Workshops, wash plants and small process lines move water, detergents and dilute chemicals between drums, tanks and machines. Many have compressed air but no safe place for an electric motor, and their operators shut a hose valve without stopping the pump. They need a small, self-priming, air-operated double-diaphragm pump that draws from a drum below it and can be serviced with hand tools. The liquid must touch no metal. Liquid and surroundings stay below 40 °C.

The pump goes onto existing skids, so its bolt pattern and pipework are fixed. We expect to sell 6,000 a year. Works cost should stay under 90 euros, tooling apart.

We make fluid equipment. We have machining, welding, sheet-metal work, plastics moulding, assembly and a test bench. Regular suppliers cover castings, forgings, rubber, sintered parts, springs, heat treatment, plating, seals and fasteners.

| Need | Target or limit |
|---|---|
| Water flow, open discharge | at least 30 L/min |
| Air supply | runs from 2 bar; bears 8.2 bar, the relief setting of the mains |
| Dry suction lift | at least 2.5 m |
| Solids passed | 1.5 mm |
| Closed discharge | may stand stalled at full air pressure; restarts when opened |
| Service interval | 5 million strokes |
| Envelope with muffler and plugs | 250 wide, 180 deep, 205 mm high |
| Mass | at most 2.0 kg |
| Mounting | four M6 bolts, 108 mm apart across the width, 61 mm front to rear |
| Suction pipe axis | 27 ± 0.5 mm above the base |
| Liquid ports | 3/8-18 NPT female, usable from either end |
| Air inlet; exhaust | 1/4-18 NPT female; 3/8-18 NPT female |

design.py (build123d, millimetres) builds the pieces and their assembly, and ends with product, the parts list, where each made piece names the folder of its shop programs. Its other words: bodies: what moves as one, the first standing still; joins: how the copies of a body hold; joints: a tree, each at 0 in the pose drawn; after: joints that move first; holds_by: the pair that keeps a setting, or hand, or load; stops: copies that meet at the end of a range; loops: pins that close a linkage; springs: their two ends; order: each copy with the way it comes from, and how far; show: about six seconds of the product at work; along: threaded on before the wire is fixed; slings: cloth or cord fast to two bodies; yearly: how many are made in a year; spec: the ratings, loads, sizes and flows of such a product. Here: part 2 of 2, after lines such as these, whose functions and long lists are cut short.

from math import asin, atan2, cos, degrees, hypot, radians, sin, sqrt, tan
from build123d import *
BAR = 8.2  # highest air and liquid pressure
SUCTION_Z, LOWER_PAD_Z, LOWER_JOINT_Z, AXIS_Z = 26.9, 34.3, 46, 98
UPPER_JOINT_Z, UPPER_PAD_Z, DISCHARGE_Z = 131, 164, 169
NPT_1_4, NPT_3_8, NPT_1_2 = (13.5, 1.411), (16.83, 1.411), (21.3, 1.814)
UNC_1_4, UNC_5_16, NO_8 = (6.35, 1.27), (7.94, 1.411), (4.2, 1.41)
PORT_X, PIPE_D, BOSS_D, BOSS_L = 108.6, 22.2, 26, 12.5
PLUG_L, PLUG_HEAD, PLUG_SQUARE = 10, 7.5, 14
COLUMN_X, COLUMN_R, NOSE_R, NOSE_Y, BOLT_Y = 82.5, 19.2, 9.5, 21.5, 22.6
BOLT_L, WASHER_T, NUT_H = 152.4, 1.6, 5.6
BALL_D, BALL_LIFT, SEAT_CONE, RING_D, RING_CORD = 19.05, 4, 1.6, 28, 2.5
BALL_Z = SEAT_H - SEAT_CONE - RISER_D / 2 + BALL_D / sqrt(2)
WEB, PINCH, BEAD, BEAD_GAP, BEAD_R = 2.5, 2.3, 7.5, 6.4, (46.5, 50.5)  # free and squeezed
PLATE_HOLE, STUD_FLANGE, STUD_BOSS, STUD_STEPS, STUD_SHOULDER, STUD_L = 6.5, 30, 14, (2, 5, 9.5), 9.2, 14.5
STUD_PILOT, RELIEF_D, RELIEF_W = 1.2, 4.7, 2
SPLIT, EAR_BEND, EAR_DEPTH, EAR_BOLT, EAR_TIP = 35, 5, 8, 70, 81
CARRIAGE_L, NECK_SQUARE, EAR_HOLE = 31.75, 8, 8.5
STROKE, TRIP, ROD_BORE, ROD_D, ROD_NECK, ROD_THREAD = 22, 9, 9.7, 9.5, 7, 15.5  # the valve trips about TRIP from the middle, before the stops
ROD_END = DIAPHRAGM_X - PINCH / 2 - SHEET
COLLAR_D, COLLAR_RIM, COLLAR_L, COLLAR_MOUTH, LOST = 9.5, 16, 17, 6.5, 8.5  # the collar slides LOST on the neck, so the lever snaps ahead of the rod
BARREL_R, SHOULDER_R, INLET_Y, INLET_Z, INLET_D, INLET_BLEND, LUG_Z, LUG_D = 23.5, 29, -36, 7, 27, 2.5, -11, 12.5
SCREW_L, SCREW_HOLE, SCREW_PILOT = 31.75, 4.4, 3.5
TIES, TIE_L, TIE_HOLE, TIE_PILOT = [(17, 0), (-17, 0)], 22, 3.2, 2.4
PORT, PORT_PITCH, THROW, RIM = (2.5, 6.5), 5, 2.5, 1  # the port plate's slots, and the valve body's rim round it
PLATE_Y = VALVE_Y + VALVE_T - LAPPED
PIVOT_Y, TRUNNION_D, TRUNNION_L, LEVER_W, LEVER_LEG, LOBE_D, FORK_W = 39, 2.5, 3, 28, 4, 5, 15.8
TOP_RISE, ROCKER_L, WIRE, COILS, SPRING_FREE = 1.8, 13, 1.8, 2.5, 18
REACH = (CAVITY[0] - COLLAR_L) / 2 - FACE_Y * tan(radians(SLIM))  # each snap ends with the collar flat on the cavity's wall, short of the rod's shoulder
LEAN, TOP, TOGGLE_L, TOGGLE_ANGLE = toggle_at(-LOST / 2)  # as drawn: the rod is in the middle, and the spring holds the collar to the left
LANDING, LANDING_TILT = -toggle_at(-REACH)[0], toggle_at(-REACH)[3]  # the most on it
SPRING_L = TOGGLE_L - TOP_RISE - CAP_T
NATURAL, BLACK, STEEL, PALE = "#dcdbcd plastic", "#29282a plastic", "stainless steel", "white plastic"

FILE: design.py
def made(folder, material, finish, *threads):
    return {"folder": folder, "material": material, "finish": finish, **({"threads": list(threads)} if threads else {})}


def thread(size, start, end, male=True):
    return {"male": male, "d": size[0], "pitch": size[1], "from": [0, 0, start], "to": [0, 0, end]}


def bought(name, material, finish, size=None, start=0, end=0, male=True):
    return {"bought": name, "material": material, "finish": finish, **({"threads": [thread(size, start, end, male)]} if size else {})}

def put(*copies, way=None, travel=60):
    return {"put": list(copies), **({"from": list(way), "travel": travel} if way else {})}


def each(piece, *numbers):
    return [f"{piece}-{n}" for n in numbers]


LEFT, RIGHT, BACK, ABOVE, BELOW = (-1, 0, 0), (1, 0, 0), (0, 1, 0), (0, 0, 1), (0, 0, -1)
TOGGLE, LEVER = [(sin(radians(angle)), cos(radians(angle)), 0) for angle in (TOGGLE_ANGLE, -LEAN)]
ACROSS = {1: (0, -sin(radians(SPLIT)), cos(radians(SPLIT))), 0: (0, sin(radians(SPLIT)), -cos(radians(SPLIT)))}
BALLS = ["left suction", "right suction", "left discharge", "right discharge"]
on_toggle = lambda s: [TOP[0] + s * TOGGLE[0], TOP[1] + s * TOGGLE[1], AXIS_Z]
about = lambda middle, most: [middle - most, middle + most]
balls = lambda *lifted: {name: BALL_LIFT * (k in lifted) for k, name in enumerate(BALLS)}
state = lambda rod, snap, valve, seconds: {"move": {"stroke": rod, "snap": snap, "valve": valve, **(balls(1, 2) if valve else balls(0, 3))}, "seconds": seconds}
SPARE = TRIP + LOST / 2 - REACH  # between the landed collar and the rod's shoulder
CYCLE = [state(TRIP, LOST - SPARE, 0, 0.12), state(TRIP, LOST - SPARE, -THROW, 0.12), state(TRIP - SPARE, LOST, -THROW, 0.1), state(-TRIP, LOST, -THROW, 1),
         state(-TRIP, SPARE, -THROW, 0.12), state(-TRIP, SPARE, 0, 0.12), state(SPARE - TRIP, 0, 0, 0.1), state(TRIP, 0, 0, 1)]

product = {
    "name": "Air-operated double-diaphragm pump",
    "yearly": 6000,
    "pieces": {
        "Centre body": made("centre_body", "PP-GF30", BLACK),
        "Air inlet insert": made("air_inlet_insert", "stainless steel 303", STEEL),
        "Suction manifold": made("suction_manifold", "PP", NATURAL),
        "Discharge manifold": made("discharge_manifold", "PP", NATURAL),
        "Liquid chamber": made("liquid_chamber", "PP", NATURAL),
        "Clamp half": made("clamp_half", "stainless steel 304", STEEL),
        "Diaphragm": made("diaphragm", "TPE", "black rubber"),
        "Inner plate": made("inner_plate", "stainless steel 304", STEEL),
        "Outer plate": made("outer_plate", "PP", NATURAL),
        "Stud": made("stud", "stainless steel 303", STEEL, thread(UNC_1_4, -PINCH - STUD_PILOT - RELIEF_W, -PINCH - STUD_L)),
        "Rod": made("rod", "stainless steel 303", STEEL, *[thread(UNC_1_4, end * ROD_END, end * (ROD_END - ROD_THREAD), False) for end in (-1, 1)]),
        "Rod collar": made("rod_collar", "acetal (POM)", PALE),
        "Front gasket": made("front_gasket", "rubber NBR", "black rubber"),
        "Middle gasket": made("middle_gasket", "rubber NBR", "black rubber"),
        "Back gasket": made("back_gasket", "rubber NBR", "black rubber"),
        "Valve body": made("valve_body", "PP-GF30", BLACK),
        "Muffler plate": made("muffler_plate", "PP-GF30", BLACK),
        "Port plate": made("port_plate", "stainless steel 304", STEEL),
        "Slide cup": made("slide_cup", "acetal (POM)", PALE),
        "Shuttle": made("shuttle", "acetal (POM)", PALE),
        "Forked lever": made("forked_lever", "stainless steel 420", STEEL),
        "Lever cap": made("lever_cap", "acetal (POM)", PALE),
        "Shuttle cap": made("shuttle_cap", "PA6", PALE),
        "Spring": made("spring", "stainless spring steel 301", STEEL),
        "Valve seat": made("valve_seat", "PP", NATURAL),
        "Ball cage": made("ball_cage", "PP", NATURAL),
        "Check ball": bought("ground PTFE ball 3/4 inch", "PTFE", PALE),
        "O-ring": bought(f"ORING {RING_D}x{RING_CORD}", "rubber NBR", "black rubber"),
        "Lip seal": bought("U-cup rod seal 3/8 x 9/16 x 1/8 inch, NBR", "rubber NBR", "black rubber"),
        "Long bolt": bought("hex tap bolt 1/4-20 x 6, fully threaded, stainless", "stainless steel 304", STEEL, UNC_1_4, -2, -BOLT_L),
        "Washer": bought("flat washer 1/4 SAE, stainless", "stainless steel 304", STEEL),
        "Manifold nut": bought("hex nut 1/4-20, stainless", "stainless steel 304", STEEL, UNC_1_4, 0, NUT_H, False),
        "Carriage bolt": bought("carriage bolt 5/16-18 x 1 1/4, stainless", "stainless steel 304", STEEL, UNC_5_16, -4, -CARRIAGE_L),
        "Clamp nut": bought("hex nut 5/16-18, stainless", "stainless steel 304", STEEL, UNC_5_16, 0, 6.7, False),
        "Valve screw": bought("slotted hex washer head tapping screw No. 8 x 1 1/4, stainless", "stainless steel 304", STEEL, (NO_8[0], -NO_8[1]), 0, -SCREW_L),
        "Cross-recess screw": bought(f"TAPPING 2.9x{TIE_L}", "stainless steel 304", STEEL),
        "Pipe plug": bought("square-head pipe plug 3/8 NPT, PP", "PP", NATURAL, NPT_3_8, 0, -PLUG_L),
        "Muffler": bought("porous plastic exhaust muffler 3/8 NPT", "HDPE", PALE, NPT_3_8, 0, -PLUG_L),
    },
    "bodies": {
        "frame": ["Suction manifold-1"],
        "rod": ["Rod-1", *[c for p in ("Inner plate", "Outer plate", "Stud") for c in each(p, 1, 2)]],
        "collar": ["Rod collar-1"], "lever": ["Forked lever-1"], "lever cap": ["Lever cap-1"], "shuttle cap": ["Shuttle cap-1"], "shuttle": ["Shuttle-1", "Slide cup-1"],
        **{f"{name} ball": [f"Check ball-{k}"] for k, name in enumerate(BALLS, 1)},
    },
    "joins": [["Air inlet insert-1", "Centre body-1", "overmould"], *[[f"Stud-{n}", f"Outer plate-{n}", "overmould"] for n in (1, 2)],
              *[[f"Valve seat-{n}", f"Ball cage-{n}", "press"] for n in (1, 2, 3, 4)], ["Rod collar-1", "Rod-1", "snap"],
              *[[f"Valve seat-{n}", pocket, "press"] for n, pocket in enumerate([*each("Liquid chamber", 1, 2), *each("Discharge manifold", 1, 1)], 1)]],
    "joints": [
        {"name": "stroke", "type": "slide", "on": "frame", "moves": "rod", "at": [0, 0, AXIS_Z], "axis": RIGHT, "range": [-STROKE / 2, STROKE / 2], "holds_by": "load", "after": {"snap": LOST / 2, "valve": 0}},
        {"name": "snap", "type": "slide", "on": "rod", "moves": "collar", "at": [-LOST / 2, 0, AXIS_Z], "axis": RIGHT, "range": [0, LOST], "after": {"stroke": 0, "valve": 0}},
        {"name": "valve", "type": "slide", "on": "frame", "moves": "shuttle", "at": [THROW / 2, PLATE_Y, AXIS_Z], "axis": RIGHT, "range": [-THROW, 0], "after": {"stroke": 0, "snap": 0}},
        {"name": "swing", "type": "hinge", "on": "frame", "moves": "lever", "at": [0, PIVOT_Y, AXIS_Z], "axis": ABOVE, "range": about(-LEAN, LANDING)},
        {"name": "rock", "type": "hinge", "on": "lever", "moves": "lever cap", "at": on_toggle(0), "axis": ABOVE, "range": about(TOGGLE_ANGLE + LEAN, LANDING_TILT - LANDING)},
        {"name": "nod", "type": "hinge", "on": "shuttle", "moves": "shuttle cap", "at": on_toggle(TOGGLE_L), "axis": ABOVE, "range": about(TOGGLE_ANGLE, LANDING_TILT)},
        *[{"name": name, "type": "slide", "on": "frame", "moves": f"{name} ball", "axis": ABOVE, "range": [0, BALL_LIFT], "holds_by": "load",
           "at": [COLUMN_X if k % 2 else -COLUMN_X, 0, (UPPER_JOINT_Z if k > 1 else LOWER_JOINT_Z) + BALL_Z]} for k, name in enumerate(BALLS)],
    ],
    "loops": [{"between": ["collar", "lever"], "type": "slot", "at": [-LOST / 2, PIVOT_Y * (1 - LEVER[1]), AXIS_Z], "axis": ABOVE, "along": BACK},
              *[{"between": ["lever cap", "shuttle cap"], "type": "slot", "at": on_toggle(s), "axis": ABOVE, "along": TOGGLE} for s in (5, 9)]],
    "stops": [{"joint": "stroke", "at": STROKE / 2, "between": ["Inner plate-1", "Centre body-1"]},
              {"joint": "stroke", "at": -STROKE / 2, "between": ["Inner plate-2", "Centre body-1"]},
              *[{"joint": "snap", "at": at, "between": ["Rod collar-1", "Rod-1"]} for at in (0, LOST)],
              *[{"joint": "valve", "at": at, "between": ["Shuttle-1", "Valve body-1"]} for at in (0, -THROW)],
              *[{"joint": name, "at": at, "between": [f"Check ball-{k}", f"{piece}-{k}"]}
                for k, name in enumerate(BALLS, 1) for at, piece in ((0, "Valve seat"), (BALL_LIFT, "Ball cage"))]],
    "springs": [{"copy": "Spring-1", "from": ["lever cap", on_toggle(TOP_RISE)], "to": ["shuttle cap", on_toggle(TOP_RISE + SPRING_L)]}],
    "slings": [[copy, "frame", "rod"] for copy in each("Diaphragm", 1, 2)],

    "order": [
        put("Air inlet insert-1"), put("Centre body-1", way=BACK),  # body and outer plates are moulded over their inserts, not pushed on
        put("Lip seal-1", way=LEFT), put("Lip seal-2", way=RIGHT),  # folded to pass the bore, not pushed straight in
        put("Rod-1", way=RIGHT, travel=100), put("Rod collar-1", way=BACK),
        {"group": "toggle", "steps": [put("Lever cap-1"), put("Spring-1", way=TOGGLE), put("Shuttle cap-1", way=TOGGLE)]},
        {"group": "air valve", "steps": [
            put("Valve body-1"), put("Forked lever-1", way=LEVER),
            *[put(copy, way=BACK) for copy in ("@toggle", "Shuttle-1", "Slide cup-1", "Middle gasket-1", "Port plate-1", "Back gasket-1", "Muffler plate-1")],
            put(*each("Cross-recess screw", 1, 2), way=BACK)]},
        # a hex key holds the lever until the fork is in the collar
        put("Front gasket-1", way=BACK), put("@air valve", way=BACK), put(*each("Valve screw", *range(1, 7)), way=BACK),
        *[step for n, way in ((1, LEFT), (2, RIGHT)) for step in (
            {"group": f"stud plate {n}", "steps": [put(f"Stud-{n}"), put(f"Outer plate-{n}", way=way)]},
            *[put(copy, way=way) for copy in (f"Inner plate-{n}", f"Diaphragm-{n}", f"@stud plate {n}", f"Liquid chamber-{n}")])],
        *[put(f"{piece}-{n}", way=ACROSS[(n + flip) % 2], travel=80) for piece, flip in (("Clamp half", 0), ("Carriage bolt", 0), ("Clamp nut", 1)) for n in (1, 2, 3, 4)],
        *[{"group": f"check valve {n}", "steps": [put(f"Valve seat-{n}"), put(f"Check ball-{n}", way=ABOVE), put(f"Ball cage-{n}", way=ABOVE)]} for n in (1, 2, 3, 4)],
        *[put(f"@check valve {n}", way=BELOW) for n in (1, 2)], put(*each("O-ring", 1, 2), way=BELOW), put("Suction manifold-1", way=BELOW),
        {"group": "discharge side", "steps": [put("Discharge manifold-1"), *[put(f"@check valve {n}", way=BELOW) for n in (3, 4)], put(*each("O-ring", 3, 4), way=BELOW)]},
        put("@discharge side", way=ABOVE),
        put(*each("Washer", 1, 2, 3, 4), way=ABOVE), put(*each("Long bolt", 1, 2, 3, 4), way=ABOVE, travel=170),
        put(*each("Washer", 5, 6, 7, 8), way=BELOW), put(*each("Manifold nut", 1, 2, 3, 4), way=BELOW),
        put(*each("Pipe plug", 1, 2), way=LEFT), put("Muffler-1", way=BACK),
    ],
    "show": [state(TRIP, 0, 0, 0.6), *CYCLE, *CYCLE],
    "spec": {
        "size": [2 * PORT_X + PLUG_HEAD, None, 182.6], "grams": 1700,
        "mates": [["Suction manifold-1", "3/8 NPT"], ["Discharge manifold-1", "3/8 NPT"], ["Air inlet insert-1", "1/4 NPT"], ["Muffler plate-1", "3/8 NPT"]],
        "loads": [{"in": copy, "bar": BAR} for copy in ("Centre body-1", "Liquid chamber-1", "Liquid chamber-2", "Discharge manifold-1")],
        "flows": [
            *[{"of": "water", "bar": BAR, "in": [PORT_X - 3, 0, SUCTION_Z], "out": [PORT_X - 3, 0, DISCHARGE_Z], "open": balls(k, k + 2), "shut": balls(), "bore": 1.6} for k in (0, 1)],
            *[{"of": "air", "bar": BAR, "in": [0, INLET_Y + 3, AXIS_Z + INLET_Z], "out": [x, 0, AXIS_Z + 25], "open": {"valve": fed}, "shut": {"valve": -THROW - fed}}
              for x, fed in ((42, 0), (-42, -THROW))],
        ],
    },
}
